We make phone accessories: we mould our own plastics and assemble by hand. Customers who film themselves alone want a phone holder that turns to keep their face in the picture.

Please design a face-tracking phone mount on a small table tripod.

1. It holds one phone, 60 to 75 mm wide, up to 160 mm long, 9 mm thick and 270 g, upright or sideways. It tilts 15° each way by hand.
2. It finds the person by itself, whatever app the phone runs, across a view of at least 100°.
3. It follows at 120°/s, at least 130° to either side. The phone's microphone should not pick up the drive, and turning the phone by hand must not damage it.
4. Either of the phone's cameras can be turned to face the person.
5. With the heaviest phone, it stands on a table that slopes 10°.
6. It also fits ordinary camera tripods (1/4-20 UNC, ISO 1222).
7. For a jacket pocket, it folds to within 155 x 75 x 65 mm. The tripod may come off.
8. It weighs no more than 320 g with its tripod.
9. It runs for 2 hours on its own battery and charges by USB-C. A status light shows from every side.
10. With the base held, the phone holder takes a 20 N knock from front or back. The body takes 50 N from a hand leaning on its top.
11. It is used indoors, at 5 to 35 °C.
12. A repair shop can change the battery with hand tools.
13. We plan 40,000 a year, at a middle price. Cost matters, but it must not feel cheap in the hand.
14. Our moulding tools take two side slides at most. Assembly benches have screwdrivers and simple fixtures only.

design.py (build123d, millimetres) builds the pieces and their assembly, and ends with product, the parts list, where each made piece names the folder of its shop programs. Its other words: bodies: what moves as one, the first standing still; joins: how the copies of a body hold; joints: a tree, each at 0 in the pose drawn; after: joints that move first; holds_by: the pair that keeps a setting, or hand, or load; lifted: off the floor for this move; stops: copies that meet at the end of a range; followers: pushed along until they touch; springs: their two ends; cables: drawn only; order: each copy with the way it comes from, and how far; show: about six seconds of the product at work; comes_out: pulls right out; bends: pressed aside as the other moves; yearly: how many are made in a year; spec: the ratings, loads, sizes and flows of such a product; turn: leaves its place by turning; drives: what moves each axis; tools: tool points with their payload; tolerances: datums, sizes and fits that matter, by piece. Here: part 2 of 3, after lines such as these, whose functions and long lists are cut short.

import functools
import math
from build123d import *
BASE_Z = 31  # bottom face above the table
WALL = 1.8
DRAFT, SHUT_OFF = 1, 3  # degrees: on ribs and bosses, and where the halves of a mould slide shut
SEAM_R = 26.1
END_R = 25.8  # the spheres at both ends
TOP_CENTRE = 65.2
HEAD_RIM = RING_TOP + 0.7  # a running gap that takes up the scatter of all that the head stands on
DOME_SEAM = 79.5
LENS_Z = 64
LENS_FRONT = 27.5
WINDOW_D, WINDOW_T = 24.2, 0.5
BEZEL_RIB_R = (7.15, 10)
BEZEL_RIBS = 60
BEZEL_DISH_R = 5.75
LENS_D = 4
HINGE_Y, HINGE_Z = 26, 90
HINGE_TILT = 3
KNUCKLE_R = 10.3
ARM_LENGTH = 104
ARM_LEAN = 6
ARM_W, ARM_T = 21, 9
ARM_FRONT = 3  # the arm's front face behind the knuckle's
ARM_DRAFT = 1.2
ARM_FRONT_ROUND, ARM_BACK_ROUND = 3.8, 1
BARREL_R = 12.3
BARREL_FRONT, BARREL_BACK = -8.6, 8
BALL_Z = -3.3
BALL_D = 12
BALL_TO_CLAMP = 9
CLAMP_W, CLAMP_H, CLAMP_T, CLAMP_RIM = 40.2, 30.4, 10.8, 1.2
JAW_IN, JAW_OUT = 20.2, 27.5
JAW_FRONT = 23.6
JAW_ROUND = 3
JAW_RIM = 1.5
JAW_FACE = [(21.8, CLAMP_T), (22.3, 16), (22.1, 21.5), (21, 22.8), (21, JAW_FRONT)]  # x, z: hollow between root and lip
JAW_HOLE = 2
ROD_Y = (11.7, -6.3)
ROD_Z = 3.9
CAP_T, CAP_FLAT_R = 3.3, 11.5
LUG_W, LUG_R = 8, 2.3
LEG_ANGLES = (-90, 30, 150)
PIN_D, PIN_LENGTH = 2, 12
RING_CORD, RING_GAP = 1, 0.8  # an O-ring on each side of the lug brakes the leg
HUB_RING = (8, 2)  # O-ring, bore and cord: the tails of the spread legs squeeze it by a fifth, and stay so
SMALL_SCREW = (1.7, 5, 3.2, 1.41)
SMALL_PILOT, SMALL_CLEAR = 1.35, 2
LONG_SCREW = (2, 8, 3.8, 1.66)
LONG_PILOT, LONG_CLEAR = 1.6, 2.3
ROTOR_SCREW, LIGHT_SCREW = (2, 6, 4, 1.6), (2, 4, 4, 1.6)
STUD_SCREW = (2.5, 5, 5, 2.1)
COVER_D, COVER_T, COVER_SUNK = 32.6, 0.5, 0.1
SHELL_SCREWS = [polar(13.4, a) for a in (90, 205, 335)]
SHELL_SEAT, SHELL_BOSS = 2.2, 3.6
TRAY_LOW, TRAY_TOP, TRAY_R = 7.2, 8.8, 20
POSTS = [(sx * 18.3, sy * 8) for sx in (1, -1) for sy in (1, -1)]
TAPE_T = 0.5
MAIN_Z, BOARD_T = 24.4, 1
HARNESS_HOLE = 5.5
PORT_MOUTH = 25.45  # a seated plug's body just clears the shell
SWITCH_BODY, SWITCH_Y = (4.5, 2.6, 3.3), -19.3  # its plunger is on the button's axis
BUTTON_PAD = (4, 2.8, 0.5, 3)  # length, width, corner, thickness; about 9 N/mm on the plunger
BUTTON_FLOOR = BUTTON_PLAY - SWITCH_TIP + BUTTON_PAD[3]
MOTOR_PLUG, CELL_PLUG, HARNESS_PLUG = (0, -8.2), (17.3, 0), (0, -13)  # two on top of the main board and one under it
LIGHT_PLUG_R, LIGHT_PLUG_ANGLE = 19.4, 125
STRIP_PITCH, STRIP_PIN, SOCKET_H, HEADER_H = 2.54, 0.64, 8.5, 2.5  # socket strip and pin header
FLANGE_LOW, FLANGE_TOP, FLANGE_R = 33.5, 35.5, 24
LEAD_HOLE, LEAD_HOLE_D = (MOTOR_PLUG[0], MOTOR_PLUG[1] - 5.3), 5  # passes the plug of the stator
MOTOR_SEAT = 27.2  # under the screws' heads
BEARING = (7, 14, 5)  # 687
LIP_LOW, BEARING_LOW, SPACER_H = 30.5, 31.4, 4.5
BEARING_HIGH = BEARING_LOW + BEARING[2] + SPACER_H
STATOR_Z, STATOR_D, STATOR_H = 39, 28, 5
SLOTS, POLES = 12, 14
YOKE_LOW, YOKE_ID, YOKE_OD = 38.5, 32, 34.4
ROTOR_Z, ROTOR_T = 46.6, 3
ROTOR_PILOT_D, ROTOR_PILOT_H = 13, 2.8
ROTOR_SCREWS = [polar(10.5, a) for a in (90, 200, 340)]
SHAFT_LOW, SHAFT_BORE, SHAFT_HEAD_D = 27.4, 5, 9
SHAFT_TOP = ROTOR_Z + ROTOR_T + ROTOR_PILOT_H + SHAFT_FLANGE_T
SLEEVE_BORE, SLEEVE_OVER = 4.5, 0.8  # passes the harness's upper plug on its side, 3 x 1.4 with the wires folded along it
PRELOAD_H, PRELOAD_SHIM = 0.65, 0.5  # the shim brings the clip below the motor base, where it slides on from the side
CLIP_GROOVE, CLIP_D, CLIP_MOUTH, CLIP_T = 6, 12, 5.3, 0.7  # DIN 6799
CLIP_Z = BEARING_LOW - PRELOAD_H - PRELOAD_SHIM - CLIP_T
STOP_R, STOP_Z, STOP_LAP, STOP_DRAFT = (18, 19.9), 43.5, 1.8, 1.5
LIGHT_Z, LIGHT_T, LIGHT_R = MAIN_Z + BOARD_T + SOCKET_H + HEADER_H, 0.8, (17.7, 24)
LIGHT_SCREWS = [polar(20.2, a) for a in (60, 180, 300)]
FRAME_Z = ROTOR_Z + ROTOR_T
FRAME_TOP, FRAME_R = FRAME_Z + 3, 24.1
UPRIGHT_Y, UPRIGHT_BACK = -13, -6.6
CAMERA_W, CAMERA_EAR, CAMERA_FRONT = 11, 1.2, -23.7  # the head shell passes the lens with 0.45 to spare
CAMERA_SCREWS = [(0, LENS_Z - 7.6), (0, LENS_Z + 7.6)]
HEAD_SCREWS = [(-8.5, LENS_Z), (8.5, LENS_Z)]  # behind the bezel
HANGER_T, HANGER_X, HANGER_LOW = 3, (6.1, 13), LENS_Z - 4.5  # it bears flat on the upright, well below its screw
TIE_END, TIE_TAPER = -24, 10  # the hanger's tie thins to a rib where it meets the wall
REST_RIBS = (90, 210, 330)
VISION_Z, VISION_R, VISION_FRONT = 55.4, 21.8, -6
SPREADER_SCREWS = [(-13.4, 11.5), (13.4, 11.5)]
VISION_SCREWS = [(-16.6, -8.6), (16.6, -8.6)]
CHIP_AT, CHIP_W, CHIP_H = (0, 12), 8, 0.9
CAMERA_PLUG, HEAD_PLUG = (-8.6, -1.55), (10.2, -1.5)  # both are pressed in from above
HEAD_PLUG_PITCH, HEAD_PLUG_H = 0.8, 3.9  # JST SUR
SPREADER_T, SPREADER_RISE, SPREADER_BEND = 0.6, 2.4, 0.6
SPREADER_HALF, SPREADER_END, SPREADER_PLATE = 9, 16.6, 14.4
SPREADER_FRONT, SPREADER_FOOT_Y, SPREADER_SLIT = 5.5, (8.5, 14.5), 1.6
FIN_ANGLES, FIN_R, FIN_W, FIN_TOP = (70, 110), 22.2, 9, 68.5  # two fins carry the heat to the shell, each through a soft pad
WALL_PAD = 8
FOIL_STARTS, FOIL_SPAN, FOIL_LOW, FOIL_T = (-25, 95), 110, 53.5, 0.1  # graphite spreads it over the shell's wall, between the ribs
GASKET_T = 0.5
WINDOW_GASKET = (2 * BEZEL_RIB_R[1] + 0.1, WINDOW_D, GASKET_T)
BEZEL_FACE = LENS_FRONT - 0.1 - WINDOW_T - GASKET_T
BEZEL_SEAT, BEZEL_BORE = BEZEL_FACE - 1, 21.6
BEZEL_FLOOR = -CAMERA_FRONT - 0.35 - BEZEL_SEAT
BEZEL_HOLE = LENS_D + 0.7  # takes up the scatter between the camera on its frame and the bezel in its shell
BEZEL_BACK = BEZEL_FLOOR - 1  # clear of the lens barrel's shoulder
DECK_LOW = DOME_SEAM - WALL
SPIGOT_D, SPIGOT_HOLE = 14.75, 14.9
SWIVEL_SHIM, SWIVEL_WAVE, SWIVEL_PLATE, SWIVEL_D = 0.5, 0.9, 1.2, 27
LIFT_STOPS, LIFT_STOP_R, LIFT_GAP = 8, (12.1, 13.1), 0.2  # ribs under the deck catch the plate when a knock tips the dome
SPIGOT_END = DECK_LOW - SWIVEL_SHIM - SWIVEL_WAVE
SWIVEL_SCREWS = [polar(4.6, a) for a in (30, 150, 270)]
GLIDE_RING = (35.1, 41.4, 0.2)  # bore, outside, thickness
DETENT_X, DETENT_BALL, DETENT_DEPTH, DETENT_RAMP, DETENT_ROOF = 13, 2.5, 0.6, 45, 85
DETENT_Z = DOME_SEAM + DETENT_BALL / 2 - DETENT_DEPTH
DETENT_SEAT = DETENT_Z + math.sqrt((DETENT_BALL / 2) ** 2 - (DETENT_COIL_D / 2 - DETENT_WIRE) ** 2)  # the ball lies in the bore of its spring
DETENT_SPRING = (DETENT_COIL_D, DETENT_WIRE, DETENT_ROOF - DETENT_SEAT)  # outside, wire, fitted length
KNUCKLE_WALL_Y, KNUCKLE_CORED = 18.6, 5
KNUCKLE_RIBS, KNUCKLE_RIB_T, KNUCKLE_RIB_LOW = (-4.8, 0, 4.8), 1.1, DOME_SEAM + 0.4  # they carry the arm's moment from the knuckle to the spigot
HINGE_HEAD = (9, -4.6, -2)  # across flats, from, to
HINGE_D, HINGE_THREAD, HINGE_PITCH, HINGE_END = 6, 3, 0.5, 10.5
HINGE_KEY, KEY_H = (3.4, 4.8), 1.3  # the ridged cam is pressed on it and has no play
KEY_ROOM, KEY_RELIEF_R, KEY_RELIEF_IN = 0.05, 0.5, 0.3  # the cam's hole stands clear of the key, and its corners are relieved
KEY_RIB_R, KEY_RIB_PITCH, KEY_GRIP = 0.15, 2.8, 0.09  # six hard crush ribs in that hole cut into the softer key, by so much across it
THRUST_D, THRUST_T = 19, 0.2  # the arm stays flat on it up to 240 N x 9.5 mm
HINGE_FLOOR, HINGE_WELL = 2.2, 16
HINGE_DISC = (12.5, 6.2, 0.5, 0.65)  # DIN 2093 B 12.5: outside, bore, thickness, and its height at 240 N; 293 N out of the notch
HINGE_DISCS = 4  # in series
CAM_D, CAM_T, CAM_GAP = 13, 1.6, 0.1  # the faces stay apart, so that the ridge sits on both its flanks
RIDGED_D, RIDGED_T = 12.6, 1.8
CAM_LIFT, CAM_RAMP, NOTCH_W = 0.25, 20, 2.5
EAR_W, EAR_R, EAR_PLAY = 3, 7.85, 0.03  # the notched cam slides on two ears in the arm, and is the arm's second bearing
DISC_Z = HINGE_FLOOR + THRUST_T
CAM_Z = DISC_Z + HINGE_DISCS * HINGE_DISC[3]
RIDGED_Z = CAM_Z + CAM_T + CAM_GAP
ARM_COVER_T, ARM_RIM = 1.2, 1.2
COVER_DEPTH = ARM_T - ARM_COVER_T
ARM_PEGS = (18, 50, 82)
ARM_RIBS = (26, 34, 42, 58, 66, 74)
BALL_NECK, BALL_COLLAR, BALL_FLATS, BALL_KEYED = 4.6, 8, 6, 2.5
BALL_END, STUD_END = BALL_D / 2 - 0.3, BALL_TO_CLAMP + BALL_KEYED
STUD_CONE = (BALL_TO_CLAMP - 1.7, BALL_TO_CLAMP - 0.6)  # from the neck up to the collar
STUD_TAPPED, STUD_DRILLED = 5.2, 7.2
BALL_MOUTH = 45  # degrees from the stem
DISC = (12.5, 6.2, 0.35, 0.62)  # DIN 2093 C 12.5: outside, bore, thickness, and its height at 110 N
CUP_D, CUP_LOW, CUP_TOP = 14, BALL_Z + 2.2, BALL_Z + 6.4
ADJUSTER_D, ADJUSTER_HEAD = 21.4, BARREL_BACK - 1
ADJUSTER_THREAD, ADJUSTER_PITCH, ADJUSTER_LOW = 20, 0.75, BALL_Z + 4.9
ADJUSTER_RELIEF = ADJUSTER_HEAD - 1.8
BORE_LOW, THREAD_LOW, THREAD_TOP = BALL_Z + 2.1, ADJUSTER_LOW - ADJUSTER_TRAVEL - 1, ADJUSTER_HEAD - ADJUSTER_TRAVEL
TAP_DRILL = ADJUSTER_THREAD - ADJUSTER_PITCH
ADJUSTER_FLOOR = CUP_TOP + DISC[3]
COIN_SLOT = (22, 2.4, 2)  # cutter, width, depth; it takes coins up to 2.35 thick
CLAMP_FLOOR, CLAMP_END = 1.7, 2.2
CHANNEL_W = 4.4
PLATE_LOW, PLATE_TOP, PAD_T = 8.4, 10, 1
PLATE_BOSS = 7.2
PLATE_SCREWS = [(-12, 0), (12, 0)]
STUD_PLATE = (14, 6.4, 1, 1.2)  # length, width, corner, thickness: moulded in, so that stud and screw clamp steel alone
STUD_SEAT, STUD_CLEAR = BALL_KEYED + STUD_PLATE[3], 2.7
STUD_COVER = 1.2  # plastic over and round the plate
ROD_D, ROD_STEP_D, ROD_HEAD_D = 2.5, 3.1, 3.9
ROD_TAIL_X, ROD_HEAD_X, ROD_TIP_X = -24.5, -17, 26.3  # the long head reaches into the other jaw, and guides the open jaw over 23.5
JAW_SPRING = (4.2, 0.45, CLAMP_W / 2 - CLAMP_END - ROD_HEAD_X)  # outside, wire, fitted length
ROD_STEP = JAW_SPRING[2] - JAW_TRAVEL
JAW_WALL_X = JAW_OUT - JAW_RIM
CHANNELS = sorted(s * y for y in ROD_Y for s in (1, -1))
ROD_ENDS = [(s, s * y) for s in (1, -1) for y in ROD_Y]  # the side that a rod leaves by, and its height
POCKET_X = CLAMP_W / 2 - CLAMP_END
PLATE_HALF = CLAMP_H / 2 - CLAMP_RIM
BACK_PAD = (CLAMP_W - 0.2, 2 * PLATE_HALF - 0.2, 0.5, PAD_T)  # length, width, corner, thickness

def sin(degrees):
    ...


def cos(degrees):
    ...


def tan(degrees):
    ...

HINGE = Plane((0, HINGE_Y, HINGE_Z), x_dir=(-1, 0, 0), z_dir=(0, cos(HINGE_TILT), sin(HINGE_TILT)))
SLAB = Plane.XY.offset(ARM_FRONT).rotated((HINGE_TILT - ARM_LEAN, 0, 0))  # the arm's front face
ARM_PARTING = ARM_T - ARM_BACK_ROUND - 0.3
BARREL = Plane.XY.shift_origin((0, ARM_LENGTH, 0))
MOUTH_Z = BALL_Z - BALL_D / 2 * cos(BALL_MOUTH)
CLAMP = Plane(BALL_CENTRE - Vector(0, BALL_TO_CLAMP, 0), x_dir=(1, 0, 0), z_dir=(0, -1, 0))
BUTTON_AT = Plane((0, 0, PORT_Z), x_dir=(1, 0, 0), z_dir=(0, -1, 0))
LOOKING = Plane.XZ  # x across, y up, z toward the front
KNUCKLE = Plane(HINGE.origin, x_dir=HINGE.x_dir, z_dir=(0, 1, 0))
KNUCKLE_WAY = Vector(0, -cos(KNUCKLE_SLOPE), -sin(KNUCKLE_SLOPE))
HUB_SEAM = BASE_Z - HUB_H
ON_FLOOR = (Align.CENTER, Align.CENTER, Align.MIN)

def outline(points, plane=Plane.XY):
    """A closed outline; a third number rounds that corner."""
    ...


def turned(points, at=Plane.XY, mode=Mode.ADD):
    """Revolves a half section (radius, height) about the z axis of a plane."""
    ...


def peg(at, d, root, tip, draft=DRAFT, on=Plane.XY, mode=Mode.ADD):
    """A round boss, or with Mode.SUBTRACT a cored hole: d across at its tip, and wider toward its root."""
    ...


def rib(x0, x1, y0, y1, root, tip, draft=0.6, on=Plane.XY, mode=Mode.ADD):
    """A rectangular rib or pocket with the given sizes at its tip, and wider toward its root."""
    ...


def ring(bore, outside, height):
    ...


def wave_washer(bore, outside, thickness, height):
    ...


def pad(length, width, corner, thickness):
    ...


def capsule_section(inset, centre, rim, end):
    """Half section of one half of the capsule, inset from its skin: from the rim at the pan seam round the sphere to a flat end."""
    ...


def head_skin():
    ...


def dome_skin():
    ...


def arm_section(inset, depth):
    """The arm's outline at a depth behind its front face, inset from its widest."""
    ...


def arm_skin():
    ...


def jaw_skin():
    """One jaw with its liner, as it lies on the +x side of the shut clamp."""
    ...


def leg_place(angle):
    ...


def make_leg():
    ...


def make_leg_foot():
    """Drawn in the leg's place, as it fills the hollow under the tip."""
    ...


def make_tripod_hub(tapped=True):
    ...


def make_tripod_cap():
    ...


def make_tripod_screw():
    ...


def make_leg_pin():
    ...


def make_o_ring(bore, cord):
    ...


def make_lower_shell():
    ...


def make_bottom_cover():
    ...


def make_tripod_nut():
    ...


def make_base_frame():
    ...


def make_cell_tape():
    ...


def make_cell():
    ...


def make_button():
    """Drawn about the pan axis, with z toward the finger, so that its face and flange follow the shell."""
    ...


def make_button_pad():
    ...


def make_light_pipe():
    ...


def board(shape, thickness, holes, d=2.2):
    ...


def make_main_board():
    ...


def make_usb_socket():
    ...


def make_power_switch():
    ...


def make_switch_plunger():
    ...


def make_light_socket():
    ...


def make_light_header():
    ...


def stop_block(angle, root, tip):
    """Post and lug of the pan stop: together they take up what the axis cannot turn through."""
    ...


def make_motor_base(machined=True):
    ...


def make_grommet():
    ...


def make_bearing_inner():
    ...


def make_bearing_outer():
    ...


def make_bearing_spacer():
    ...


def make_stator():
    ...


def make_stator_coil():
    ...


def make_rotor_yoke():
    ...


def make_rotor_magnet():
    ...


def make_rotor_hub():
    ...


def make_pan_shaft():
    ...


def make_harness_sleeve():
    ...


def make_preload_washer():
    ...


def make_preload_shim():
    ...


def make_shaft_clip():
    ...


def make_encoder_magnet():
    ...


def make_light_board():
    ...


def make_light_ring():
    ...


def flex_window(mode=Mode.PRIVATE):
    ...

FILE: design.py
@functools.cache
def make_head_frame():
    with BuildPart() as frame:
        turned([(ROTOR_PILOT_D / 2 + 0.05, FRAME_Z), (FRAME_R, FRAME_Z), (FRAME_R - 0.03, FRAME_TOP - 0.4), (FRAME_R - 0.4, FRAME_TOP), (ROTOR_PILOT_D / 2 + 0.08, FRAME_TOP)])
        stop_block(-90, FRAME_Z, STOP_Z - STOP_LAP)
        for at in SPREADER_SCREWS + VISION_SCREWS:
            peg(at, 4, FRAME_TOP, VISION_Z)
            peg(at, SMALL_PILOT, VISION_Z, VISION_Z - 4.7, 0.5, mode=Mode.SUBTRACT)
        with BuildPart():  # the upright that carries the camera and takes the shell's screws
            front, high, low = UPRIGHT_Y - 1, CAMERA_SCREWS[1][1] + 2.2, LENS_Z + 2.4
            rib(-10.3, 10.3, front, UPRIGHT_Y + 1.4, FRAME_TOP, low)
            rib(-CAMERA_W / 2 + 0.2, CAMERA_W / 2 - 0.2, front, UPRIGHT_Y + 1.3, FRAME_TOP, high)
            rib(-1.7, 1.7, front, UPRIGHT_BACK, FRAME_TOP, high)
            for x, _ in HEAD_SCREWS:
                rib(x - 2, x + 2, front, UPRIGHT_BACK, FRAME_TOP, low)
            split(bisect_by=Plane.XZ.offset(-UPRIGHT_Y), keep=Keep.BOTTOM)
            for places, pilot, depth in ((CAMERA_SCREWS, SMALL_PILOT, 4.5), (HEAD_SCREWS, LONG_PILOT, 5.5)):
                for at in places:
                    peg(at, pilot, -UPRIGHT_Y, -UPRIGHT_Y - depth, 0.5, LOOKING, Mode.SUBTRACT)
            flex_window(Mode.SUBTRACT)
        for at in ROTOR_SCREWS:
            peg(at, LONG_CLEAR, FRAME_TOP, FRAME_Z, mode=Mode.SUBTRACT)
    return frame.part


@functools.cache
def make_camera():
    """Drawn from the back of its board, looking along z."""
    reach = UPRIGHT_Y - CAMERA_FRONT
    with BuildPart() as camera:
        with BuildSketch():
            Rectangle(CAMERA_W, CAMERA_W)
            SlotCenterToCenter(CAMERA_SCREWS[1][1] - CAMERA_SCREWS[0][1], 4, rotation=90)
            with Locations(*[(x, z - LENS_Z) for x, z in CAMERA_SCREWS]):
                Circle(SMALL_CLEAR / 2, mode=Mode.SUBTRACT)
        extrude(amount=CAMERA_EAR)
        Box(9.5, 9.5, 4, align=ON_FLOOR)
        turned([(0, 4), (4, 4), (4, reach - 2.2), (3.4, reach - 1.6), (LENS_D / 2, reach - 1.6), (LENS_D / 2, reach - 0.6), (0, reach - 0.6)])
    return camera.part


@functools.cache
def make_camera_lens():
    with BuildPart() as lens:
        with BuildSketch(Plane.XZ):
            with BuildLine():
                Polyline((0, 0.6), (0, 0), (1.6, 0))
                RadiusArc((0, 0.6), (1.6, 0), 2.45)
            make_face()
        revolve(axis=Axis.Z)
    return lens.part


def vision_board_outline():
    with BuildSketch() as shape:
        Circle(VISION_R)
        with Locations((0, VISION_FRONT)):
            RectangleRounded(26.6, 30, 1, align=(Align.CENTER, Align.MAX), mode=Mode.SUBTRACT)
        with Locations((0, VISION_SCREWS[0][1] - 3.2)):
            Rectangle(2 * VISION_R, 20, align=(Align.CENTER, Align.MAX), mode=Mode.SUBTRACT)
        Circle(HARNESS_HOLE / 2, mode=Mode.SUBTRACT)
    return shape.sketch


@functools.cache
def make_vision_board():
    return board(vision_board_outline(), BOARD_T, SPREADER_SCREWS + VISION_SCREWS)


@functools.cache
def make_processor():
    with BuildPart() as chip:
        Box(CHIP_W, CHIP_W, CHIP_H, align=ON_FLOOR)
    return chip.part


@functools.cache
def make_thermal_pad():
    return pad(CHIP_W, CHIP_W, 0.5, SPREADER_RISE - CHIP_H)


def spreader_back(reach):
    """The right half of the spreader's plate behind its feet, with a fin's neck that ends at a distance from the axis."""
    angle, half, slit = FIN_ANGLES[0], FIN_W / 2, SPREADER_FOOT_Y[1] + SPREADER_SLIT
    neck = [((slit + half * cos(angle)) / sin(angle), -half), (reach, -half), (reach, half), (FIN_R - 3, half)]
    return [(SPREADER_PLATE / 2, slit), *[(u * cos(angle) - v * sin(angle), u * sin(angle) + v * cos(angle)) for u, v in neck]]


def mirrored(right):
    return [*right, *[(-x, *rest) for x, *rest in reversed(right)]]


@functools.cache
def make_heat_spreader():
    t, r, rise, half, top = SPREADER_T, SPREADER_BEND, SPREADER_RISE, SPREADER_HALF, FIN_TOP - VISION_Z - BOARD_T
    feet = [(half, rise + t, r + t), (half, t, r), (SPREADER_END, t), (SPREADER_END, 0), (half - t, 0, r + t), (half - t, rise, r)]
    root = FIN_R - t - r - 0.2
    fin = [(root, rise), (FIN_R, rise, r + t), (FIN_R, top), (FIN_R - t, top), (FIN_R - t, rise + t, r), (root, rise + t)]
    with BuildPart() as spreader:
        extrude(outline(mirrored(feet), Plane.XZ.offset(-SPREADER_FOOT_Y[0])), SPREADER_FOOT_Y[1] - SPREADER_FOOT_Y[0], dir=(0, 1, 0))
        extrude(outline(mirrored([(SPREADER_PLATE / 2, SPREADER_FRONT, 1), *spreader_back(root)]), Plane.XY.offset(rise)), t, dir=(0, 0, 1))
        for angle in FIN_ANGLES:
            extrude(outline(fin, Plane.XZ.rotated((0, 0, angle))), FIN_W / 2, both=True)
        with Locations(*SPREADER_SCREWS):
            Cylinder(SMALL_CLEAR / 2 + 0.1, 2, mode=Mode.SUBTRACT)
    return spreader.part


@functools.cache
def make_wall_pad():
    """Drawn about the pan axis, as it lies squeezed between a fin and the foil."""
    with BuildPart() as squeezed:
        revolve(capsule_section(WALL + FOIL_T, TOP_CENTRE, HEAD_RIM, DECK_LOW), Axis.Z)
        with Locations((FIN_R, 0, FIN_TOP - 0.1)):
            Box(3, WALL_PAD, WALL_PAD, align=(Align.MIN, Align.CENTER, Align.MAX), mode=Mode.INTERSECT)
    return squeezed.part


@functools.cache
def make_heat_foil():
    """Drawn about the pan axis, as it lies on the shell's wall."""
    with BuildPart() as foil:
        for inset, mode in ((WALL, Mode.ADD), (WALL + FOIL_T, Mode.SUBTRACT)):
            revolve(capsule_section(inset, TOP_CENTRE, HEAD_RIM, DECK_LOW), Axis.Z, FOIL_SPAN, mode=mode)
        with Locations((0, 0, FOIL_LOW)):
            Cylinder(SEAM_R, FIN_TOP - FOIL_LOW, align=ON_FLOOR, mode=Mode.INTERSECT)
    return foil.part


@functools.cache
def head_room():
    (inner, outer), back, front = HANGER_X, UPRIGHT_Y - 0.03, UPRIGHT_Y - HANGER_T + 0.03
    hanger = [(inner, back), (inner, front), (outer - WALL, front), (outer - WALL, TIE_END), (outer - (front - TIE_END) * tan(TIE_TAPER), TIE_END), (outer, front), (outer, back)]
    with BuildPart() as room:
        revolve(capsule_section(WALL, TOP_CENTRE, HEAD_RIM, DECK_LOW), Axis.Z)
        for angle in REST_RIBS:  # stand on the head frame
            rib(22.5, 26, -0.5, 0.5, DECK_LOW, FRAME_TOP, 0.5, Plane.XY.rotated((0, 0, angle)), Mode.SUBTRACT)
        for side in (1, -1):  # hangers for the two screws, each tied to the wall
            extrude(outline([(side * x, y) for x, y in hanger], Plane.XY.offset(HANGER_LOW)), DECK_LOW - HANGER_LOW, (0, 0, 1), taper=-0.5, mode=Mode.SUBTRACT)
    return room.part


@functools.cache
def make_head_shell():
    axis = LOOKING.shift_origin((0, 0, LENS_Z))
    with BuildPart() as shell:
        add(head_skin())
        add(head_room(), mode=Mode.SUBTRACT)
        for k in range(LIFT_STOPS):
            rib(*LIFT_STOP_R, -2, 2, DECK_LOW, SPIGOT_END + LIFT_GAP, DRAFT, Plane.XY.rotated((0, 0, (k + 0.5) * 360 / LIFT_STOPS)))
        step, ledge = GLIDE_RING[0] / 2 - 0.1, DOME_SEAM - GLIDE_RING[2]
        turned([(step - 0.05, DOME_SEAM), (step, ledge), (23, ledge), (23, DOME_SEAM)], mode=Mode.SUBTRACT)  # the seam under the dome
        turned([(0, DECK_LOW), (SPIGOT_HOLE / 2, DECK_LOW), (SPIGOT_HOLE / 2 + 0.02, DOME_SEAM - 0.3), (SPIGOT_HOLE / 2 + 0.3, DOME_SEAM), (0, DOME_SEAM)], mode=Mode.SUBTRACT)
        mouth, floor = (DOME_SEAM - DETENT_Z + DETENT_BALL / 2 / cos(DETENT_RAMP)) / tan(DETENT_RAMP), DETENT_DEPTH + 0.2
        for x in (DETENT_X, -DETENT_X):  # conical dimples
            turned([(0, 0), (0, -floor), (mouth - floor / tan(DETENT_RAMP), -floor), (mouth, 0)], Plane((x, 0, DOME_SEAM)), Mode.SUBTRACT)
        turned([(0, 17), (BEZEL_BORE / 2 - 0.1, 17), (BEZEL_BORE / 2 + 0.05, BEZEL_SEAT), (WINDOW_D / 2 + 0.08, BEZEL_SEAT), (WINDOW_D / 2 + 0.15, LENS_FRONT + 1), (0, LENS_FRONT + 1)], axis, Mode.SUBTRACT)
        for at in HEAD_SCREWS:
            peg(at, LONG_CLEAR, 17, 12, on=LOOKING, mode=Mode.SUBTRACT)
    return shell.part


@functools.cache
def make_lens_bezel():
    """Drawn from its seat in the head shell, looking along z."""
    face, (low, high), floor = BEZEL_FACE - BEZEL_SEAT, BEZEL_RIB_R, BEZEL_FLOOR
    step, spigot = face - 0.8, BEZEL_BORE / 2 - 0.05
    with BuildPart() as bezel:
        turned([(WINDOW_D / 2, 0), (WINDOW_D / 2 - 0.02, face), (high, face), (low, step), (BEZEL_DISH_R, step), (BEZEL_DISH_R - 0.7, floor + 0.3), (BEZEL_HOLE / 2 + 0.05, floor), (BEZEL_HOLE / 2, BEZEL_BACK),
                (BEZEL_DISH_R + 0.2, floor - 0.9), (BEZEL_DISH_R + 1, step - 1.3), (spigot - 0.05, step - 1.3, 0.3), (spigot, 0)])
        flutes = [outline([(-0.3 * r / high, z + 0.02), (0, z - 0.18), (0.3 * r / high, z + 0.02)], Plane.YZ.offset(r)) for r, z in ((low + 0.1, step + 0.03), (high - 0.05, face - 0.01))]
        flute = loft(flutes, ruled=True, mode=Mode.PRIVATE)
        with PolarLocations(0, BEZEL_RIBS):
            add(flute, mode=Mode.SUBTRACT)
    return bezel.part


@functools.cache
def make_window_gasket():
    return ring(*WINDOW_GASKET)


@functools.cache
def make_lens_window():
    with BuildPart() as window:
        Cylinder(WINDOW_D / 2, WINDOW_T, align=ON_FLOOR)
    return window.part


# Dome, swivel and fold hinge


@functools.cache
def dome_room():
    with BuildPart() as room:
        with BuildSketch(HINGE), Locations(Rot(0, 0, -90)):  # under the knuckle's roof
            Circle(KNUCKLE_R - 2.2)
            Polygon((0, KNUCKLE_R - 2.2), (0, 2.2 - KNUCKLE_R), (12, 1.9 - KNUCKLE_R), (12, KNUCKLE_R - 1.9), align=None)
        extrude(amount=26, dir=KNUCKLE_WAY)
        peg((0, 0), 2 * KNUCKLE_WALL_Y - 0.4, DOME_SEAM, 102, 0.8, mode=Mode.INTERSECT)
        with Locations(Location((0, 0, TOP_CENTRE), (0, 0, -90))):
            Sphere(END_R - WALL)
        Cylinder(2 * END_R, 2 * DOME_SEAM, mode=Mode.SUBTRACT)
        for x in (DETENT_X, -DETENT_X):
            peg((x, 0), 4.8, 92, DOME_SEAM + 0.2, mode=Mode.SUBTRACT)
        for x in KNUCKLE_RIBS:  # each starts in the spigot's wall
            start = math.sqrt((SPIGOT_D / 2 - 0.6) ** 2 - x**2)
            rib(x - KNUCKLE_RIB_T / 2, x + KNUCKLE_RIB_T / 2, start, HINGE_Y, HINGE_Z + KNUCKLE_R, KNUCKLE_RIB_LOW, 0.5, mode=Mode.SUBTRACT)
    return room.part


@functools.cache
def make_dome():
    with BuildPart() as dome:
        add(dome_skin())
        add(dome_room(), mode=Mode.SUBTRACT)
        with BuildPart():  # spigot with three screw bosses
            turned([(6.2, SPIGOT_END), (SPIGOT_D / 2 - 0.35, SPIGOT_END), (SPIGOT_D / 2 - 0.03, SPIGOT_END + 0.3), (SPIGOT_D / 2 + 0.1, 90), (6.05, 90)])
            for at in SWIVEL_SCREWS:
                peg(at, 3.6, 90, SPIGOT_END, 0.6)
                peg(at, SMALL_PILOT, SPIGOT_END, SPIGOT_END + 5.4, 0.5, mode=Mode.SUBTRACT)
            with Locations((0, 0, TOP_CENTRE)):
                Sphere(END_R - WALL / 2, mode=Mode.INTERSECT)
        for x in (DETENT_X, -DETENT_X):
            peg((x, 0), DETENT_BALL + 0.1, DOME_SEAM, DETENT_ROOF, 0.5, mode=Mode.SUBTRACT)
        with BuildPart(mode=Mode.SUBTRACT):  # the knuckle is cored from its face
            turned([(6.5, 1), (6.7, -KNUCKLE_CORED), (8.1, -KNUCKLE_CORED), (8.3, 1)], KNUCKLE)
            rib(-10, 10, -0.3, 10, -KNUCKLE_CORED, 1, 2, KNUCKLE, Mode.SUBTRACT)
            rib(-0.6, 0.6, -10, 1, -KNUCKLE_CORED, 1, 2, KNUCKLE, Mode.SUBTRACT)
        add(make_hinge_pin().moved(HINGE.location), mode=Mode.SUBTRACT)
    return dome.part


@functools.cache
def make_glide_ring():
    return ring(*GLIDE_RING)


@functools.cache
def make_swivel_shim():
    return ring(15, 21, SWIVEL_SHIM)


@functools.cache
def make_swivel_washer():
    return wave_washer(15.2, 22, 0.3, SWIVEL_WAVE)


@functools.cache
def make_swivel_plate():
    with BuildPart() as plate:
        Cylinder(SWIVEL_D / 2, SWIVEL_PLATE, align=ON_FLOOR)
        with Locations(*SWIVEL_SCREWS):
            Hole(SMALL_CLEAR / 2)
    return plate.part


@functools.cache
def make_detent_ball():
    with BuildPart() as ball:
        Sphere(DETENT_BALL / 2)
    return ball.part


def spring(outside, wire, length):
    return ring(outside - 2 * wire, outside, length)


@functools.cache
def make_detent_spring():
    return spring(*DETENT_SPRING)


@functools.cache
def make_hinge_pin():
    flats, low, high = HINGE_HEAD
    with BuildPart() as pin:
        with BuildSketch(Plane.XY.offset(low)):
            RegularPolygon(flats / 2, 6, major_radius=False)
        extrude(amount=high - low)
        turned([(0, high), (HINGE_D / 2, high), (HINGE_D / 2, RIDGED_Z), (HINGE_THREAD / 2, RIDGED_Z), (HINGE_THREAD / 2, HINGE_END), (0, HINGE_END)])
        with BuildSketch(Plane.XY.offset(RIDGED_Z)):
            Rectangle(*HINGE_KEY)
        extrude(amount=KEY_H)
    return pin.part


@functools.cache
def make_thrust_washer():
    return ring(HINGE_D + 0.2, THRUST_D, THRUST_T)


def cam_ridge(face, low, high, reach, mode):
    """The ridge of one cam and the notch of the other, along the arm: between two heights above the notched cam's face."""
    flank = [(NOTCH_W / 2 + z / tan(CAM_RAMP), face + z) for z in (low, high)]
    return extrude(outline(mirrored(flank), Plane.XZ), reach, both=True, mode=mode)


@functools.cache
def make_notched_cam():
    with BuildPart() as cam:
        with BuildSketch():
            Rectangle(2 * EAR_R, EAR_W)
            Circle(CAM_D / 2)
        extrude(amount=CAM_T)
        cam_ridge(CAM_T, -CAM_LIFT - CAM_GAP, 0, CAM_D, Mode.SUBTRACT)
        Hole(HINGE_D / 2 + 0.04)
    return cam.part


@functools.cache
def make_ridged_cam():
    with BuildPart() as cam:
        cam_ridge(-CAM_GAP, -CAM_LIFT, CAM_GAP, RIDGED_D / 2 - 0.3, Mode.ADD)
        Cylinder(HINGE_D / 2 + 0.5, 2, mode=Mode.SUBTRACT)
        Cylinder(RIDGED_D / 2, RIDGED_T, align=ON_FLOOR)
        with BuildSketch():
            hole = [side + 2 * KEY_ROOM for side in HINGE_KEY]
            Rectangle(*hole)
            with GridLocations(*[side - 2 * KEY_RELIEF_IN for side in hole], 2, 2):
                Circle(KEY_RELIEF_R)
            across, along = [side - KEY_GRIP + 2 * KEY_RIB_R for side in HINGE_KEY]
            for ribs in ((across, KEY_RIB_PITCH, 2, 2), (0, along, 1, 2)):
                with GridLocations(*ribs):
                    Circle(KEY_RIB_R, mode=Mode.SUBTRACT)
        extrude(amount=RIDGED_T, mode=Mode.SUBTRACT)
    return cam.part


@functools.cache
def make_disc_spring(size=DISC):
    outside, bore, thick, height = size
    with BuildPart() as disc:
        turned([(outside / 2, 0), (outside / 2, thick), (bore / 2, height), (bore / 2, height - thick)])
    return disc.part


@functools.cache
def make_hinge_washer():
    return ring(HINGE_D + 0.2, CAM_D, THRUST_T)


@functools.cache
def make_hinge_nut():
    with BuildPart() as nut:
        with BuildSketch():
            RegularPolygon(2.75, 6, major_radius=False)
        extrude(amount=1.5)
        turned([(HINGE_THREAD / 2, 0), (2.75, 0), (3.2, 0.35), (3.2, 1.15), (2.75, 1.5), (HINGE_THREAD / 2, 1.5)], mode=Mode.INTERSECT)
    return nut.part


# Arm and ball joint


def slab_z(y, depth):
    """Where a depth behind the arm's front face lies along z, at a place up the arm."""
    return ARM_FRONT + depth - y * tan(ARM_LEAN - HINGE_TILT)


def opening(inset, low, high):
    """A drafted hollow in the arm between two depths, wider toward its back."""
    return loft([arm_section(inset + (ARM_PARTING - depth) * tan(ARM_DRAFT), depth) for depth in (low, high)], ruled=True)


@functools.cache
def arm_room():
    with BuildPart() as room:
        opening(WALL + 0.2, WALL, ARM_T + 1)
        fillet(room.faces().filter_by(SLAB).sort_by(Axis.Z)[0].edges(), ARM_FRONT_ROUND - WALL)
        for y in ARM_RIBS:
            rib(-ARM_W / 2, ARM_W / 2, y - 0.45, y + 0.45, slab_z(y, 0), slab_z(y, COVER_DEPTH - 1.5), mode=Mode.SUBTRACT)
        rib(-0.45, 0.45, ARM_PEGS[0], ARM_LENGTH, slab_z(ARM_LENGTH, 0), slab_z(ARM_PEGS[2], COVER_DEPTH - 2.5), mode=Mode.SUBTRACT)
        for y in ARM_PEGS:
            peg((0, y), 4.4, slab_z(y, 0), slab_z(y, COVER_DEPTH - 0.4), mode=Mode.SUBTRACT)
            if y == ARM_PEGS[1]:
                peg((0, y), 2, slab_z(y, COVER_DEPTH), slab_z(y, WALL + 0.6), 0.5)
            else:  # the outer pegs sit in slots
                with BuildSketch(Plane.XY.offset(slab_z(y, WALL + 0.6))), Locations((0, y)):
                    SlotOverall(2.8, 2, rotation=90)
                extrude(amount=COVER_DEPTH - WALL - 0.6, taper=-0.5)
        opening(ARM_RIM, COVER_DEPTH, ARM_T + 1)
        peg((0, ARM_LENGTH), 2 * BARREL_R + 0.1, BARREL_FRONT, BARREL_BACK + 1, mode=Mode.SUBTRACT)
        top = CAM_Z + CAM_T + 0.4
        peg((0, 0), HINGE_WELL, top, HINGE_FLOOR, 0.6)
        for side in (1, -1):  # blocks with a slot for each ear of the notched cam
            rib(*sorted((side * (CAM_D / 2 + 0.2), side * ARM_W / 2)), -EAR_W / 2 - 1.8, EAR_W / 2 + 1.8, HINGE_FLOOR, top, mode=Mode.SUBTRACT)
        with Locations((0, 0, CAM_Z - CAM_LIFT - 0.3)):
            Box(2 * EAR_R + 0.4, EAR_W + 2 * EAR_PLAY, CAM_T + 1, align=ON_FLOOR)
    return room.part


@functools.cache
def socket_room(tapped=True):
    """The ball's seat, its mouth, the groove that keeps the seat's wall even, and the adjuster's bore."""
    ball, bore = BALL_D / 2, (TAP_DRILL if tapped else TAP_DRILL - 0.3) / 2
    mouth = (ball * sin(BALL_MOUTH), MOUTH_Z)
    thread = [(bore, THREAD_LOW), (ADJUSTER_THREAD / 2, THREAD_LOW), (ADJUSTER_THREAD / 2, THREAD_TOP)] if tapped else [(bore + 0.1, THREAD_TOP)]
    with BuildPart() as room:
        turned([(0, BARREL_FRONT), (5.7, BARREL_FRONT), mouth, (0, MOUTH_Z)], BARREL)
        with Locations((0, ARM_LENGTH, BALL_Z)):
            Sphere(ball)
        turned([(0, BALL_Z + 0.1), (ball + 0.1, BALL_Z + 0.1), (ball + 0.3, BALL_Z + 0.6), (7.7, BALL_Z + 0.6), (7.8, BARREL_FRONT + 2.6), (9.3, BARREL_FRONT + 2.6), (TAP_DRILL / 2 - 0.2, BORE_LOW - 0.3), (bore, BORE_LOW),
                *thread, (ADJUSTER_D / 2 + 0.1, THREAD_TOP), (ADJUSTER_D / 2 + 0.15, BARREL_BACK), (0, BARREL_BACK)], BARREL)
    return room.part


@functools.cache
def make_arm(tapped=True):
    with BuildPart() as arm:
        add(arm_skin())
        add(arm_room(), mode=Mode.SUBTRACT)
        add(socket_room(tapped), mode=Mode.SUBTRACT)
        peg((0, 0), HINGE_D + 0.1, HINGE_FLOOR + 1, 0, 0.5, mode=Mode.SUBTRACT)
    return arm.part


@functools.cache
def make_arm_cover():
    with BuildPart() as cover:
        opening(ARM_RIM + 0.1, COVER_DEPTH, ARM_T)
        peg((0, ARM_LENGTH), 2 * BARREL_R + 0.4, BARREL_FRONT, BARREL_BACK + 1, mode=Mode.SUBTRACT)
        for y in ARM_PEGS:
            peg((0, y), 1.95, slab_z(y, COVER_DEPTH + 0.5), slab_z(y, COVER_DEPTH - 3), 0.5)
    return cover.part

@functools.cache
def make_ball_stud():
    """Drawn about the ball's centre, with the stem along z."""
    neck, collar = BALL_NECK / 2, BALL_COLLAR / 2
    core = STUD_SCREW[0] / 2
    with BuildPart() as stud:
        Sphere(BALL_D / 2)
        turned([(0, 0), (neck, 0), (neck, STUD_CONE[0]), (collar, STUD_CONE[1]), (collar, STUD_END - 0.3), (collar - 0.3, STUD_END), (0, STUD_END)])
        with Locations((0, 0, -BALL_END)):  # the faced end of the bar
            Box(BALL_D, BALL_D, 1, align=(Align.CENTER, Align.CENTER, Align.MAX), mode=Mode.SUBTRACT)
        with Locations(*[(0, s * (BALL_FLATS / 2 + 2), BALL_TO_CLAMP - 0.3) for s in (1, -1)]):
            Box(BALL_D, 4, 4, align=ON_FLOOR, mode=Mode.SUBTRACT)
        turned([(0, STUD_END), (core, STUD_END), (core, STUD_END - STUD_TAPPED), (1.025, STUD_END - STUD_TAPPED), (1.025, STUD_END - STUD_DRILLED), (0, STUD_END - STUD_DRILLED - 0.6)], mode=Mode.SUBTRACT)
    return stud.part


@functools.cache
def make_ball_cup():
    with BuildPart() as cup:
        turned([(3, CUP_LOW), (CUP_D / 2, CUP_LOW), (CUP_D / 2 - 0.07, CUP_TOP, 0.3), (3.05, CUP_TOP), (3, CUP_TOP - 1.3)])
        with Locations((0, 0, BALL_Z)):
            Sphere(BALL_D / 2, mode=Mode.SUBTRACT)
    return cup.part


def adjuster_profile():
    """Radius and height along the adjuster's outside, from the thread's start to the head's face."""
    thread, root = ADJUSTER_THREAD / 2, ADJUSTER_THREAD / 2 - 0.55
    return [(root, ADJUSTER_LOW), (thread, ADJUSTER_LOW + 0.55), (thread, ADJUSTER_RELIEF), (root, ADJUSTER_RELIEF), (root, ADJUSTER_HEAD),
            (ADJUSTER_D / 2, ADJUSTER_HEAD), (ADJUSTER_D / 2, BARREL_BACK - 0.1), (ADJUSTER_D / 2 - 0.3, BARREL_BACK + 0.2)]


@functools.cache
def make_ball_adjuster():
    cutter, width, depth = COIN_SLOT
    face = adjuster_profile()[-1][1]
    with BuildPart() as adjuster:
        turned([(0, ADJUSTER_FLOOR), (CUP_D / 2 + 0.1, ADJUSTER_FLOOR), (CUP_D / 2 + 0.1, ADJUSTER_LOW), *adjuster_profile(), (0, face)])
        with Locations((0, 0, face + cutter / 2 - depth)):
            Cylinder(cutter / 2, width, rotation=(0, 90, 0), mode=Mode.SUBTRACT)
    return adjuster.part


# Clamp


def clamp_block():
    return rib(-CLAMP_W / 2 + 0.1, CLAMP_W / 2 - 0.1, -CLAMP_H / 2 + 0.1, CLAMP_H / 2 - 0.1, CLAMP_T, 0, 0.55)


def plate_seat(length=2 * CLAMP_W, mode=Mode.PRIVATE):
    return rib(-length / 2, length / 2, -PLATE_HALF, PLATE_HALF, CLAMP_T, PLATE_LOW, SHUT_OFF, mode=mode)


def rod_slots(length=5):
    """The rods and their heads are laid into slots in the end walls."""
    top = PLATE_LOW + 0.01
    with BuildPart() as slots:
        for side, y, half in [(way * side, y, d / 2 + 0.1) for side, y in ROD_ENDS for way, d in ((1, ROD_D), (-1, ROD_HEAD_D))]:
            wide = half + (top - ROD_Z) * tan(SHUT_OFF)
            with BuildSketch(Plane.YZ.offset(side * (POCKET_X - 1))):
                with Locations((y, ROD_Z)):
                    Circle(half)
                Polygon((y - half, ROD_Z), (y + half, ROD_Z), (y + wide, top), (y - wide, top), align=None)
            extrude(amount=length, dir=(side, 0, 0))
    return slots.part


@functools.cache
def make_stud_plate():
    with BuildPart() as plate:
        add(pad(*STUD_PLATE))
        Hole(STUD_CLEAR / 2)
    return plate.part


@functools.cache
def make_clamp_body():
    block = STUD_PLATE[0] / 2 + STUD_COVER
    with BuildPart() as body:
        clamp_block()
        fillet(body.edges().group_by(Axis.Z)[0].filter_by(Axis.X), 1.4)
        plate_seat(mode=Mode.SUBTRACT)
        with BuildPart(mode=Mode.SUBTRACT):  # four spring channels round a middle bay
            for y in CHANNELS:
                rib(-POCKET_X + 0.02, POCKET_X - 0.02, y - CHANNEL_W / 2 + 0.05, y + CHANNEL_W / 2 - 0.05, PLATE_LOW + 0.01, CLAMP_FLOOR, 0.55, mode=Mode.ADD)
            rib(-POCKET_X + 0.02, POCKET_X - 0.02, -3, 3, PLATE_LOW + 0.01, CLAMP_FLOOR, 0.55)
            rib(-block, block, -3.5, 3.5, CLAMP_FLOOR, STUD_SEAT + STUD_COVER, mode=Mode.SUBTRACT)
            for at in PLATE_SCREWS:
                peg(at, 3.8, CLAMP_FLOOR, PLATE_BOSS, mode=Mode.SUBTRACT)
                peg(at, SMALL_PILOT, PLATE_BOSS, CLAMP_FLOOR + 0.6, 0.5)
        add(rod_slots(), mode=Mode.SUBTRACT)
        with BuildSketch():  # keyed seat of the ball stud
            Circle(BALL_COLLAR / 2 + 0.07)
            Rectangle(2 * BALL_COLLAR, BALL_FLATS + 0.06, mode=Mode.INTERSECT)
        extrude(amount=BALL_KEYED, mode=Mode.SUBTRACT)
        with Locations((0, 0, BALL_KEYED)):
            add(pad(*STUD_PLATE), mode=Mode.SUBTRACT)
        peg((0, 0), STUD_SCREW[2] + 0.5, STUD_SEAT + STUD_COVER, STUD_SEAT, mode=Mode.SUBTRACT)
    return body.part


@functools.cache
def make_clamp_plate():
    with BuildPart() as plate:
        rib(-CLAMP_W / 2 + 0.05, CLAMP_W / 2 - 0.05, -PLATE_HALF + 0.12, PLATE_HALF - 0.12, PLATE_LOW, PLATE_TOP, 1)
        for side, y in ROD_ENDS:  # one rib guides the rod's head from end to end, and two close the slots in the walls
            rib(*sorted((side * (POCKET_X - 0.4), side * (0.3 - CLAMP_W / 2))), y - 0.6, y + 0.6, PLATE_LOW, ROD_Z + CHANNEL_W / 2, 1)
            for way, d, over in ((side, ROD_D, ROD_D / 2 + 0.1), (-side, ROD_HEAD_D, CHANNEL_W / 2)):
                rib(*sorted((way * (POCKET_X + 0.1), way * (CLAMP_W / 2 - 0.2))), y - d / 2 + 0.05, y + d / 2 - 0.05, PLATE_LOW, ROD_Z + over, 1)
        for at in PLATE_SCREWS:
            peg(at, 5.7, PLATE_LOW, PLATE_BOSS)
            peg(at, 3.6, PLATE_TOP, PLATE_LOW, mode=Mode.SUBTRACT)
            peg(at, SMALL_CLEAR, PLATE_LOW, PLATE_BOSS, mode=Mode.SUBTRACT)
    return plate.part


@functools.cache
def make_back_pad():
    return pad(*BACK_PAD)


def jaw_pocket(low, high, play=0.0):
    """A hollow in the jaw between two depths, open toward the clamp's middle."""
    half = CLAMP_H / 2 - JAW_RIM - 0.15 - play
    with BuildPart() as pocket:
        rib(-half, half, low + play, high, JAW_IN - 1, JAW_WALL_X, 1.2, Plane.YZ)
        fillet(pocket.faces().sort_by(Axis.X)[-1].edges().filter_by(Axis.Z), JAW_ROUND - JAW_RIM)
    return pocket.part


@functools.cache
def make_jaw():
    with BuildPart() as jaw:
        add(jaw_skin())
        add(jaw_pocket(CLAMP_T, JAW_FRONT + 2), mode=Mode.SUBTRACT)
        with BuildPart(mode=Mode.SUBTRACT):  # cored round the rods' bosses
            add(jaw_pocket(JAW_RIM + 0.5, CLAMP_T - JAW_RIM - 0.2, -0.3))  # wide enough for the heads of the other jaw's rods
            for y in ROD_Y:
                peg((y, ROD_Z), 5.2, JAW_OUT, JAW_IN - 2, on=Plane.YZ, mode=Mode.SUBTRACT)
            rib(1.5, 2.5, 0, CLAMP_T, JAW_OUT, JAW_IN - 2, on=Plane.YZ, mode=Mode.SUBTRACT)
        for y in ROD_Y:  # the rod stops on a step
            turned([(0, 0), (ROD_D / 2 - 0.01, 0), (ROD_D / 2 - 0.01, ROD_TIP_X), (JAW_HOLE / 2, ROD_TIP_X), (JAW_HOLE / 2, JAW_OUT), (0, JAW_OUT)], Plane.YZ.shift_origin((0, y, ROD_Z)), Mode.SUBTRACT)
    return jaw.part


def liner_face():
    """The liner stands a little proud of the jaw's edge, and ends just short of its front."""
    return [(x - 0.1, min(z, JAW_FRONT - 0.1)) for x, z in JAW_FACE]


@functools.cache
def make_jaw_liner():
    with BuildPart() as liner:
        extrude(outline([*liner_face(), (JAW_OUT, JAW_FRONT - 0.1), (JAW_OUT, CLAMP_T)], Plane.XZ), CLAMP_H, both=True)
        add(jaw_pocket(CLAMP_T, JAW_FRONT + 2, 0.03), mode=Mode.INTERSECT)
    return liner.part


def rod_profile():
    """Radius and height from under the head; the step stops the open jaw."""
    tail, length = ROD_TAIL_X - ROD_HEAD_X, ROD_TIP_X - ROD_HEAD_X
    return [(0, tail), (ROD_HEAD_D / 2 - 0.3, tail), (ROD_HEAD_D / 2, tail + 0.3), (ROD_HEAD_D / 2, 0), (ROD_STEP_D / 2, 0), (ROD_STEP_D / 2, ROD_STEP), (ROD_D / 2, ROD_STEP),
            (ROD_D / 2, length - 0.15), (ROD_D / 2 - 0.15, length), (0, length)]


@functools.cache
def make_jaw_rod():
    with BuildPart() as rod:
        turned(rod_profile())
    return rod.part


@functools.cache
def make_jaw_spring():
    return spring(*JAW_SPRING)


@functools.cache
def make_screw(size, pointed=True):
    """A pan-head screw with a cross recess."""
    d, length, head, height = size
    tip = [(d / 2, 0.8 * d - length), (0.1 * d, -length)] if pointed else [(d / 2, 0.12 * d - length), (0.38 * d, -length)]
    with BuildPart() as screw:
        turned([(0, height), (0.33 * head, height), (head / 2, 0.55 * height, 0.2 * d), (head / 2, 0), (d / 2, 0), *tip, (0, -length)])
        for plane in (Plane.XZ, Plane.YZ):
            extrude(outline([(-0.27 * head, height), (0.27 * head, height), (0.1 * d, 0.25 * height), (-0.1 * d, 0.25 * height)], plane), 0.11 * d, both=True, mode=Mode.SUBTRACT)
    return screw.part


CAPSULE = Pos(0, 0, BASE_Z)
ARM = CAPSULE * HINGE.location
SOCKET = ARM * Pos(0, ARM_LENGTH, 0)
HOLDER = CAPSULE * CLAMP.location
FRONT = CAPSULE * LOOKING.location
FLIP = Rot(180, 0, 0)
MAIN_TOP, VISION_TOP = MAIN_Z + BOARD_T, VISION_Z + BOARD_T
CELL_Z = TRAY_TOP + TAPE_T
LIGHT_PLUG = CAPSULE * Rot(0, 0, LIGHT_PLUG_ANGLE) * Pos(LIGHT_PLUG_R, 0, MAIN_TOP)


def level(z, at=(0, 0)):
    return CAPSULE * Pos(*at, z)


def rod_place(side, y):
    return HOLDER * Pos(side * ROD_HEAD_X, y, ROD_Z) * Rot(0, side * 90, 0)


if __name__ == "__main__":
    small_screw, long_screw = make_screw(SMALL_SCREW), make_screw(LONG_SCREW)
    assembly = Compound(children=[
        CAPSULE * make_lower_shell(),  # Lower shell-1
        level(COVER_SUNK) * make_bottom_cover(),  # Bottom cover-1
        CAPSULE * make_base_frame(),  # Base frame-1
        CAPSULE * make_tripod_nut(),  # Tripod nut-1
        *[level(SHELL_SEAT, at) * FLIP * small_screw for at in SHELL_SCREWS],  # Shell screw
        level(TRAY_TOP) * make_cell_tape(),  # Cell tape-1
        level(CELL_Z) * make_cell(),  # Cell-1
        CAPSULE * BUTTON_AT.location * make_button(),  # Button-1
        CAPSULE * BUTTON_AT.location * Pos(0, 0, BUTTON_FLOOR) * make_light_pipe(),  # Light pipe-1
        CAPSULE * BUTTON_AT.location * Pos(0, 0, BUTTON_FLOOR - BUTTON_PAD[3]) * make_button_pad(),  # Button pad-1
        level(MAIN_Z) * make_main_board(),  # Main board-1
        level(MAIN_TOP, (0, PORT_MOUTH)) * make_usb_socket(),  # USB socket-1
        level(MAIN_TOP, (0, SWITCH_Y)) * make_power_switch(),  # Power switch-1
        level(MAIN_TOP, (0, SWITCH_Y)) * make_switch_plunger(),  # Switch plunger-1
        LIGHT_PLUG * make_light_socket(),  # Light socket-1
        CAPSULE * make_motor_base(),  # Motor base-1
        level(FLANGE_LOW, LEAD_HOLE) * make_grommet(),  # Grommet-1
        *[level(MOTOR_SEAT, at) * long_screw for at in POSTS],  # Motor screw
        *[level(z) * make_bearing_outer() for z in (BEARING_LOW, BEARING_HIGH)],  # Bearing outer ring
        *[level(z) * make_bearing_inner() for z in (BEARING_LOW, BEARING_HIGH)],  # Bearing inner ring
        level(BEARING_LOW + BEARING[2]) * make_bearing_spacer(),  # Bearing spacer-1
        level(STATOR_Z) * make_stator(),  # Pan stator-1
        *[level(STATOR_Z) * Rot(0, 0, k * 360 / SLOTS) * make_stator_coil() for k in range(SLOTS)],  # Stator coil
        level(YOKE_LOW) * make_rotor_yoke(),  # Pan rotor-1
        *[level(STATOR_Z - 0.3) * Rot(0, 0, k * 360 / POLES) * make_rotor_magnet() for k in range(POLES)],  # Rotor magnet
        level(ROTOR_Z) * make_rotor_hub(),  # Rotor hub-1
        level(SHAFT_LOW) * make_pan_shaft(),  # Pan shaft-1
        level(SHAFT_LOW - SLEEVE_OVER) * make_harness_sleeve(),  # Harness sleeve-1
        level(BEARING_LOW - PRELOAD_H) * make_preload_washer(),  # Preload washer-1
        level(CLIP_Z + CLIP_T) * make_preload_shim(),  # Preload shim-1
        level(CLIP_Z) * Rot(0, 0, -90) * make_shaft_clip(),  # Shaft clip-1
        level(SHAFT_LOW) * make_encoder_magnet(),  # Encoder magnet-1
        level(LIGHT_Z) * make_light_board(),  # Light board-1
        LIGHT_PLUG * Pos(0, 0, SOCKET_H) * make_light_header(),  # Light header-1
        *[level(LIGHT_Z + LIGHT_T, at) * make_screw(LIGHT_SCREW, False) for at in LIGHT_SCREWS],  # Light board screw
        CAPSULE * make_light_ring(),  # Light ring-1
        CAPSULE * make_head_frame(),  # Head frame-1
        *[level(FRAME_TOP, at) * make_screw(ROTOR_SCREW, False) for at in ROTOR_SCREWS],  # Rotor screw
        FRONT * Pos(0, LENS_Z, -UPRIGHT_Y) * make_camera(),  # Camera-1
        FRONT * Pos(0, LENS_Z, -CAMERA_FRONT - 0.6) * make_camera_lens(),  # Camera lens-1
        *[FRONT * Pos(*at, CAMERA_EAR - UPRIGHT_Y) * small_screw for at in CAMERA_SCREWS],  # Camera screw
        level(VISION_Z) * make_vision_board(),  # Vision board-1
        level(VISION_TOP, CHIP_AT) * make_processor(),  # Processor-1
        level(VISION_TOP + CHIP_H, CHIP_AT) * make_thermal_pad(),  # Thermal pad-1
        level(VISION_TOP) * make_heat_spreader(),  # Heat spreader-1
        *[CAPSULE * Rot(0, 0, a) * make_wall_pad() for a in FIN_ANGLES],  # Wall pad
        *[level(VISION_TOP, at) * small_screw for at in VISION_SCREWS],  # Vision board screw
        *[level(VISION_TOP + SPREADER_T, at) * small_screw for at in SPREADER_SCREWS],  # Vision board screw
        CAPSULE * make_head_shell(),  # Head shell-1
        *[CAPSULE * Rot(0, 0, a) * make_heat_foil() for a in FOIL_STARTS],  # Heat foil
        *[FRONT * Pos(*at, HANGER_T - UPRIGHT_Y) * long_screw for at in HEAD_SCREWS],  # Head screw
        FRONT * Pos(0, LENS_Z, BEZEL_SEAT) * make_lens_bezel(),  # Lens bezel-1
        FRONT * Pos(0, LENS_Z, BEZEL_FACE) * make_window_gasket(),  # Window gasket-1
        FRONT * Pos(0, LENS_Z, BEZEL_FACE + GASKET_T) * make_lens_window(),  # Lens window-1
        level(DOME_SEAM - GLIDE_RING[2]) * make_glide_ring(),  # Glide ring-1
        CAPSULE * make_dome(),  # Dome-1
        level(DECK_LOW - SWIVEL_SHIM) * make_swivel_shim(),  # Swivel shim-1
        level(SPIGOT_END) * make_swivel_washer(),  # Swivel wave washer-1
        level(SPIGOT_END - SWIVEL_PLATE) * make_swivel_plate(),  # Swivel plate-1
        *[level(SPIGOT_END - SWIVEL_PLATE, at) * FLIP * small_screw for at in SWIVEL_SCREWS],  # Swivel screw
        *[level(DETENT_Z, (s * DETENT_X, 0)) * make_detent_ball() for s in (1, -1)],  # Detent ball
        *[level(DETENT_SEAT, (s * DETENT_X, 0)) * make_detent_spring() for s in (1, -1)],  # Detent spring
        ARM * make_hinge_pin(),  # Hinge pin-1
        ARM * make_thrust_washer(),  # Thrust washer-1
        ARM * make_arm(),  # Arm-1
        ARM * Pos(0, 0, HINGE_FLOOR) * make_hinge_washer(),  # Hinge washer-1
        *[ARM * Pos(0, 0, DISC_Z + (k + k % 2) * HINGE_DISC[3]) * Rot(180 * (k % 2), 0, 0) * make_disc_spring(HINGE_DISC) for k in range(HINGE_DISCS)],  # Hinge disc spring
        ARM * Pos(0, 0, CAM_Z) * make_notched_cam(),  # Notched cam-1
        ARM * Pos(0, 0, RIDGED_Z) * make_ridged_cam(),  # Ridged cam-1
        ARM * Pos(0, 0, RIDGED_Z + RIDGED_T) * make_hinge_nut(),  # Hinge nut-1
        ARM * make_arm_cover(),  # Arm cover-1
        SOCKET * make_ball_cup(),  # Ball cup-1
        SOCKET * Pos(0, 0, CUP_TOP) * make_disc_spring(),  # Disc spring-1
        SOCKET * make_ball_adjuster(),  # Ball adjuster-1
        HOLDER * Pos(0, 0, -BALL_TO_CLAMP) * make_ball_stud(),  # Ball stud-1
        HOLDER * make_clamp_body(),  # Clamp body-1
        HOLDER * Pos(0, 0, BALL_KEYED) * make_stud_plate(),  # Stud plate-1
        HOLDER * Pos(0, 0, STUD_SEAT) * make_screw(STUD_SCREW, False),  # Stud screw-1
        HOLDER * make_clamp_plate(),  # Clamp plate-1
        *[HOLDER * Pos(*at, PLATE_LOW) * small_screw for at in PLATE_SCREWS],  # Plate screw
        HOLDER * Pos(0, 0, PLATE_TOP) * make_back_pad(),  # Back pad-1
        *[HOLDER * Rot(0, 0, a) * make_jaw() for a in (0, 180)],  # Jaw
        *[HOLDER * Rot(0, 0, a) * make_jaw_liner() for a in (0, 180)],  # Jaw liner
        *[rod_place(*end) * make_jaw_rod() for end in ROD_ENDS],  # Jaw rod
        *[rod_place(*end) * make_jaw_spring() for end in ROD_ENDS],  # Jaw spring
        Pos(0, 0, HUB_SEAM) * make_tripod_hub(),  # Tripod hub-1
        Pos(0, 0, HUB_SEAM) * make_tripod_cap(),  # Tripod cap-1
        Pos(0, 0, HUB_SEAM - CAP_T) * FLIP * make_tripod_screw(),  # Tripod screw-1
        *[leg_place(a) * make_leg_foot() for a in LEG_ANGLES],  # Leg foot
        *[leg_place(a) * make_leg() for a in LEG_ANGLES],  # Leg
        *[leg_place(a) * Rot(0, 90, 0) * Pos(0, 0, -PIN_LENGTH / 2) * make_leg_pin() for a in LEG_ANGLES],  # Leg pin
        *[leg_place(a) * Rot(0, s * 90, 0) * Pos(0, 0, (LUG_W + RING_GAP) / 2) * make_o_ring(PIN_D, RING_CORD) for a in LEG_ANGLES for s in (1, -1)],  # Leg O-ring
        Pos(0, 0, HUB_SEAM + HUB_RING[1] / 2) * make_o_ring(*HUB_RING),  # Hub O-ring-1
    ])


def point(place, x=0.0, y=0.0, z=0.0):
    return [round(v, 3) for v in (place * Pos(x, y, z)).position]


def copies(name, count):
    return [f"{name}-{k + 1}" for k in range(count)]


def made(name, material, finish, **more):
    return {name: {"folder": name.lower().replace(" ", "_"), "material": material, "finish": finish, **more}}


def bought(name, what, **more):
    return {name: {"bought": what, **more}}


def put(names, way=None, travel=None, **more):
    step = {"put": [names] if isinstance(names, str) else names, **more}
    return {**step, "from": list(way), "travel": travel} if way else step


def thread(d, pitch, start, end, male=False):
    return {"male": male, "d": d, "pitch": pitch, "from": list(start), "to": list(end)}


def wire(d, colour, *stations):
    """Stations: body, x, y, height in the capsule, direction."""
    return {"d": d, "finish": f"{colour} plastic", "through": [[body, point(CAPSULE, x, y, z), list(way)] for body, x, y, z, way in stations]}


UP, DOWN, AHEAD, BACK, RIGHT, LEFT = (0, 0, 1), (0, 0, -1), (0, -1, 0), (0, 1, 0), (1, 0, 0), (-1, 0, 0)
FOLD_OUT, FOLD_IN = tuple(HINGE.z_dir), tuple(-HINGE.z_dir)
BLACK, SMOKED = "#2b2b2d plastic", "#15161a clear plastic"
STATOR = "frameless brushless gimbal motor 2805 stator, 12 slots, 3 ohm, 36 mN m/A, with three leads and plug"
ROTOR = "frameless brushless gimbal motor 2805 rotor ring, 14 poles, N38 magnets"
CAMERA = "camera module 2 MP with 120 degree lens and flex lead, 2.8 V 0.15 W"
SWITCH = "side tactile switch 4.5 x 3.4, surface mount with locating pegs, 3.4 N, with return spring"
PAN_BEARING = "deep groove ball bearing 687-2Z, 7 x 14 x 5, shielded"
HARNESS = ("red", "red", "black", "black", "yellow", "blue", "green", "white")
UNSCREWED = 30 * 360


def harness_wire(k, colour):
    pin, (x, y) = k - (len(HARNESS) - 1) / 2, polar(1.1, 180 + (k + 0.5) * 360 / len(HARNESS))
    end = (HEAD_PLUG[0] + HEAD_PLUG_PITCH * pin, HEAD_PLUG[1])
    return wire(0.4, colour, ("base", HARNESS_PLUG[0] + pin, HARNESS_PLUG[1] + 2.6, MAIN_Z - 1.6, BACK), ("base", x, y - 2.2, MAIN_Z - 1.6, BACK), ("base", x, y, MAIN_TOP, UP),
                ("base", x, y, SHAFT_LOW + 1, UP), ("head", x, y, SHAFT_TOP, UP), ("head", x, y, VISION_TOP + 5, UP),
                ("head", *end, VISION_TOP + 6.5, DOWN), ("head", *end, VISION_TOP + HEAD_PLUG_H, DOWN))
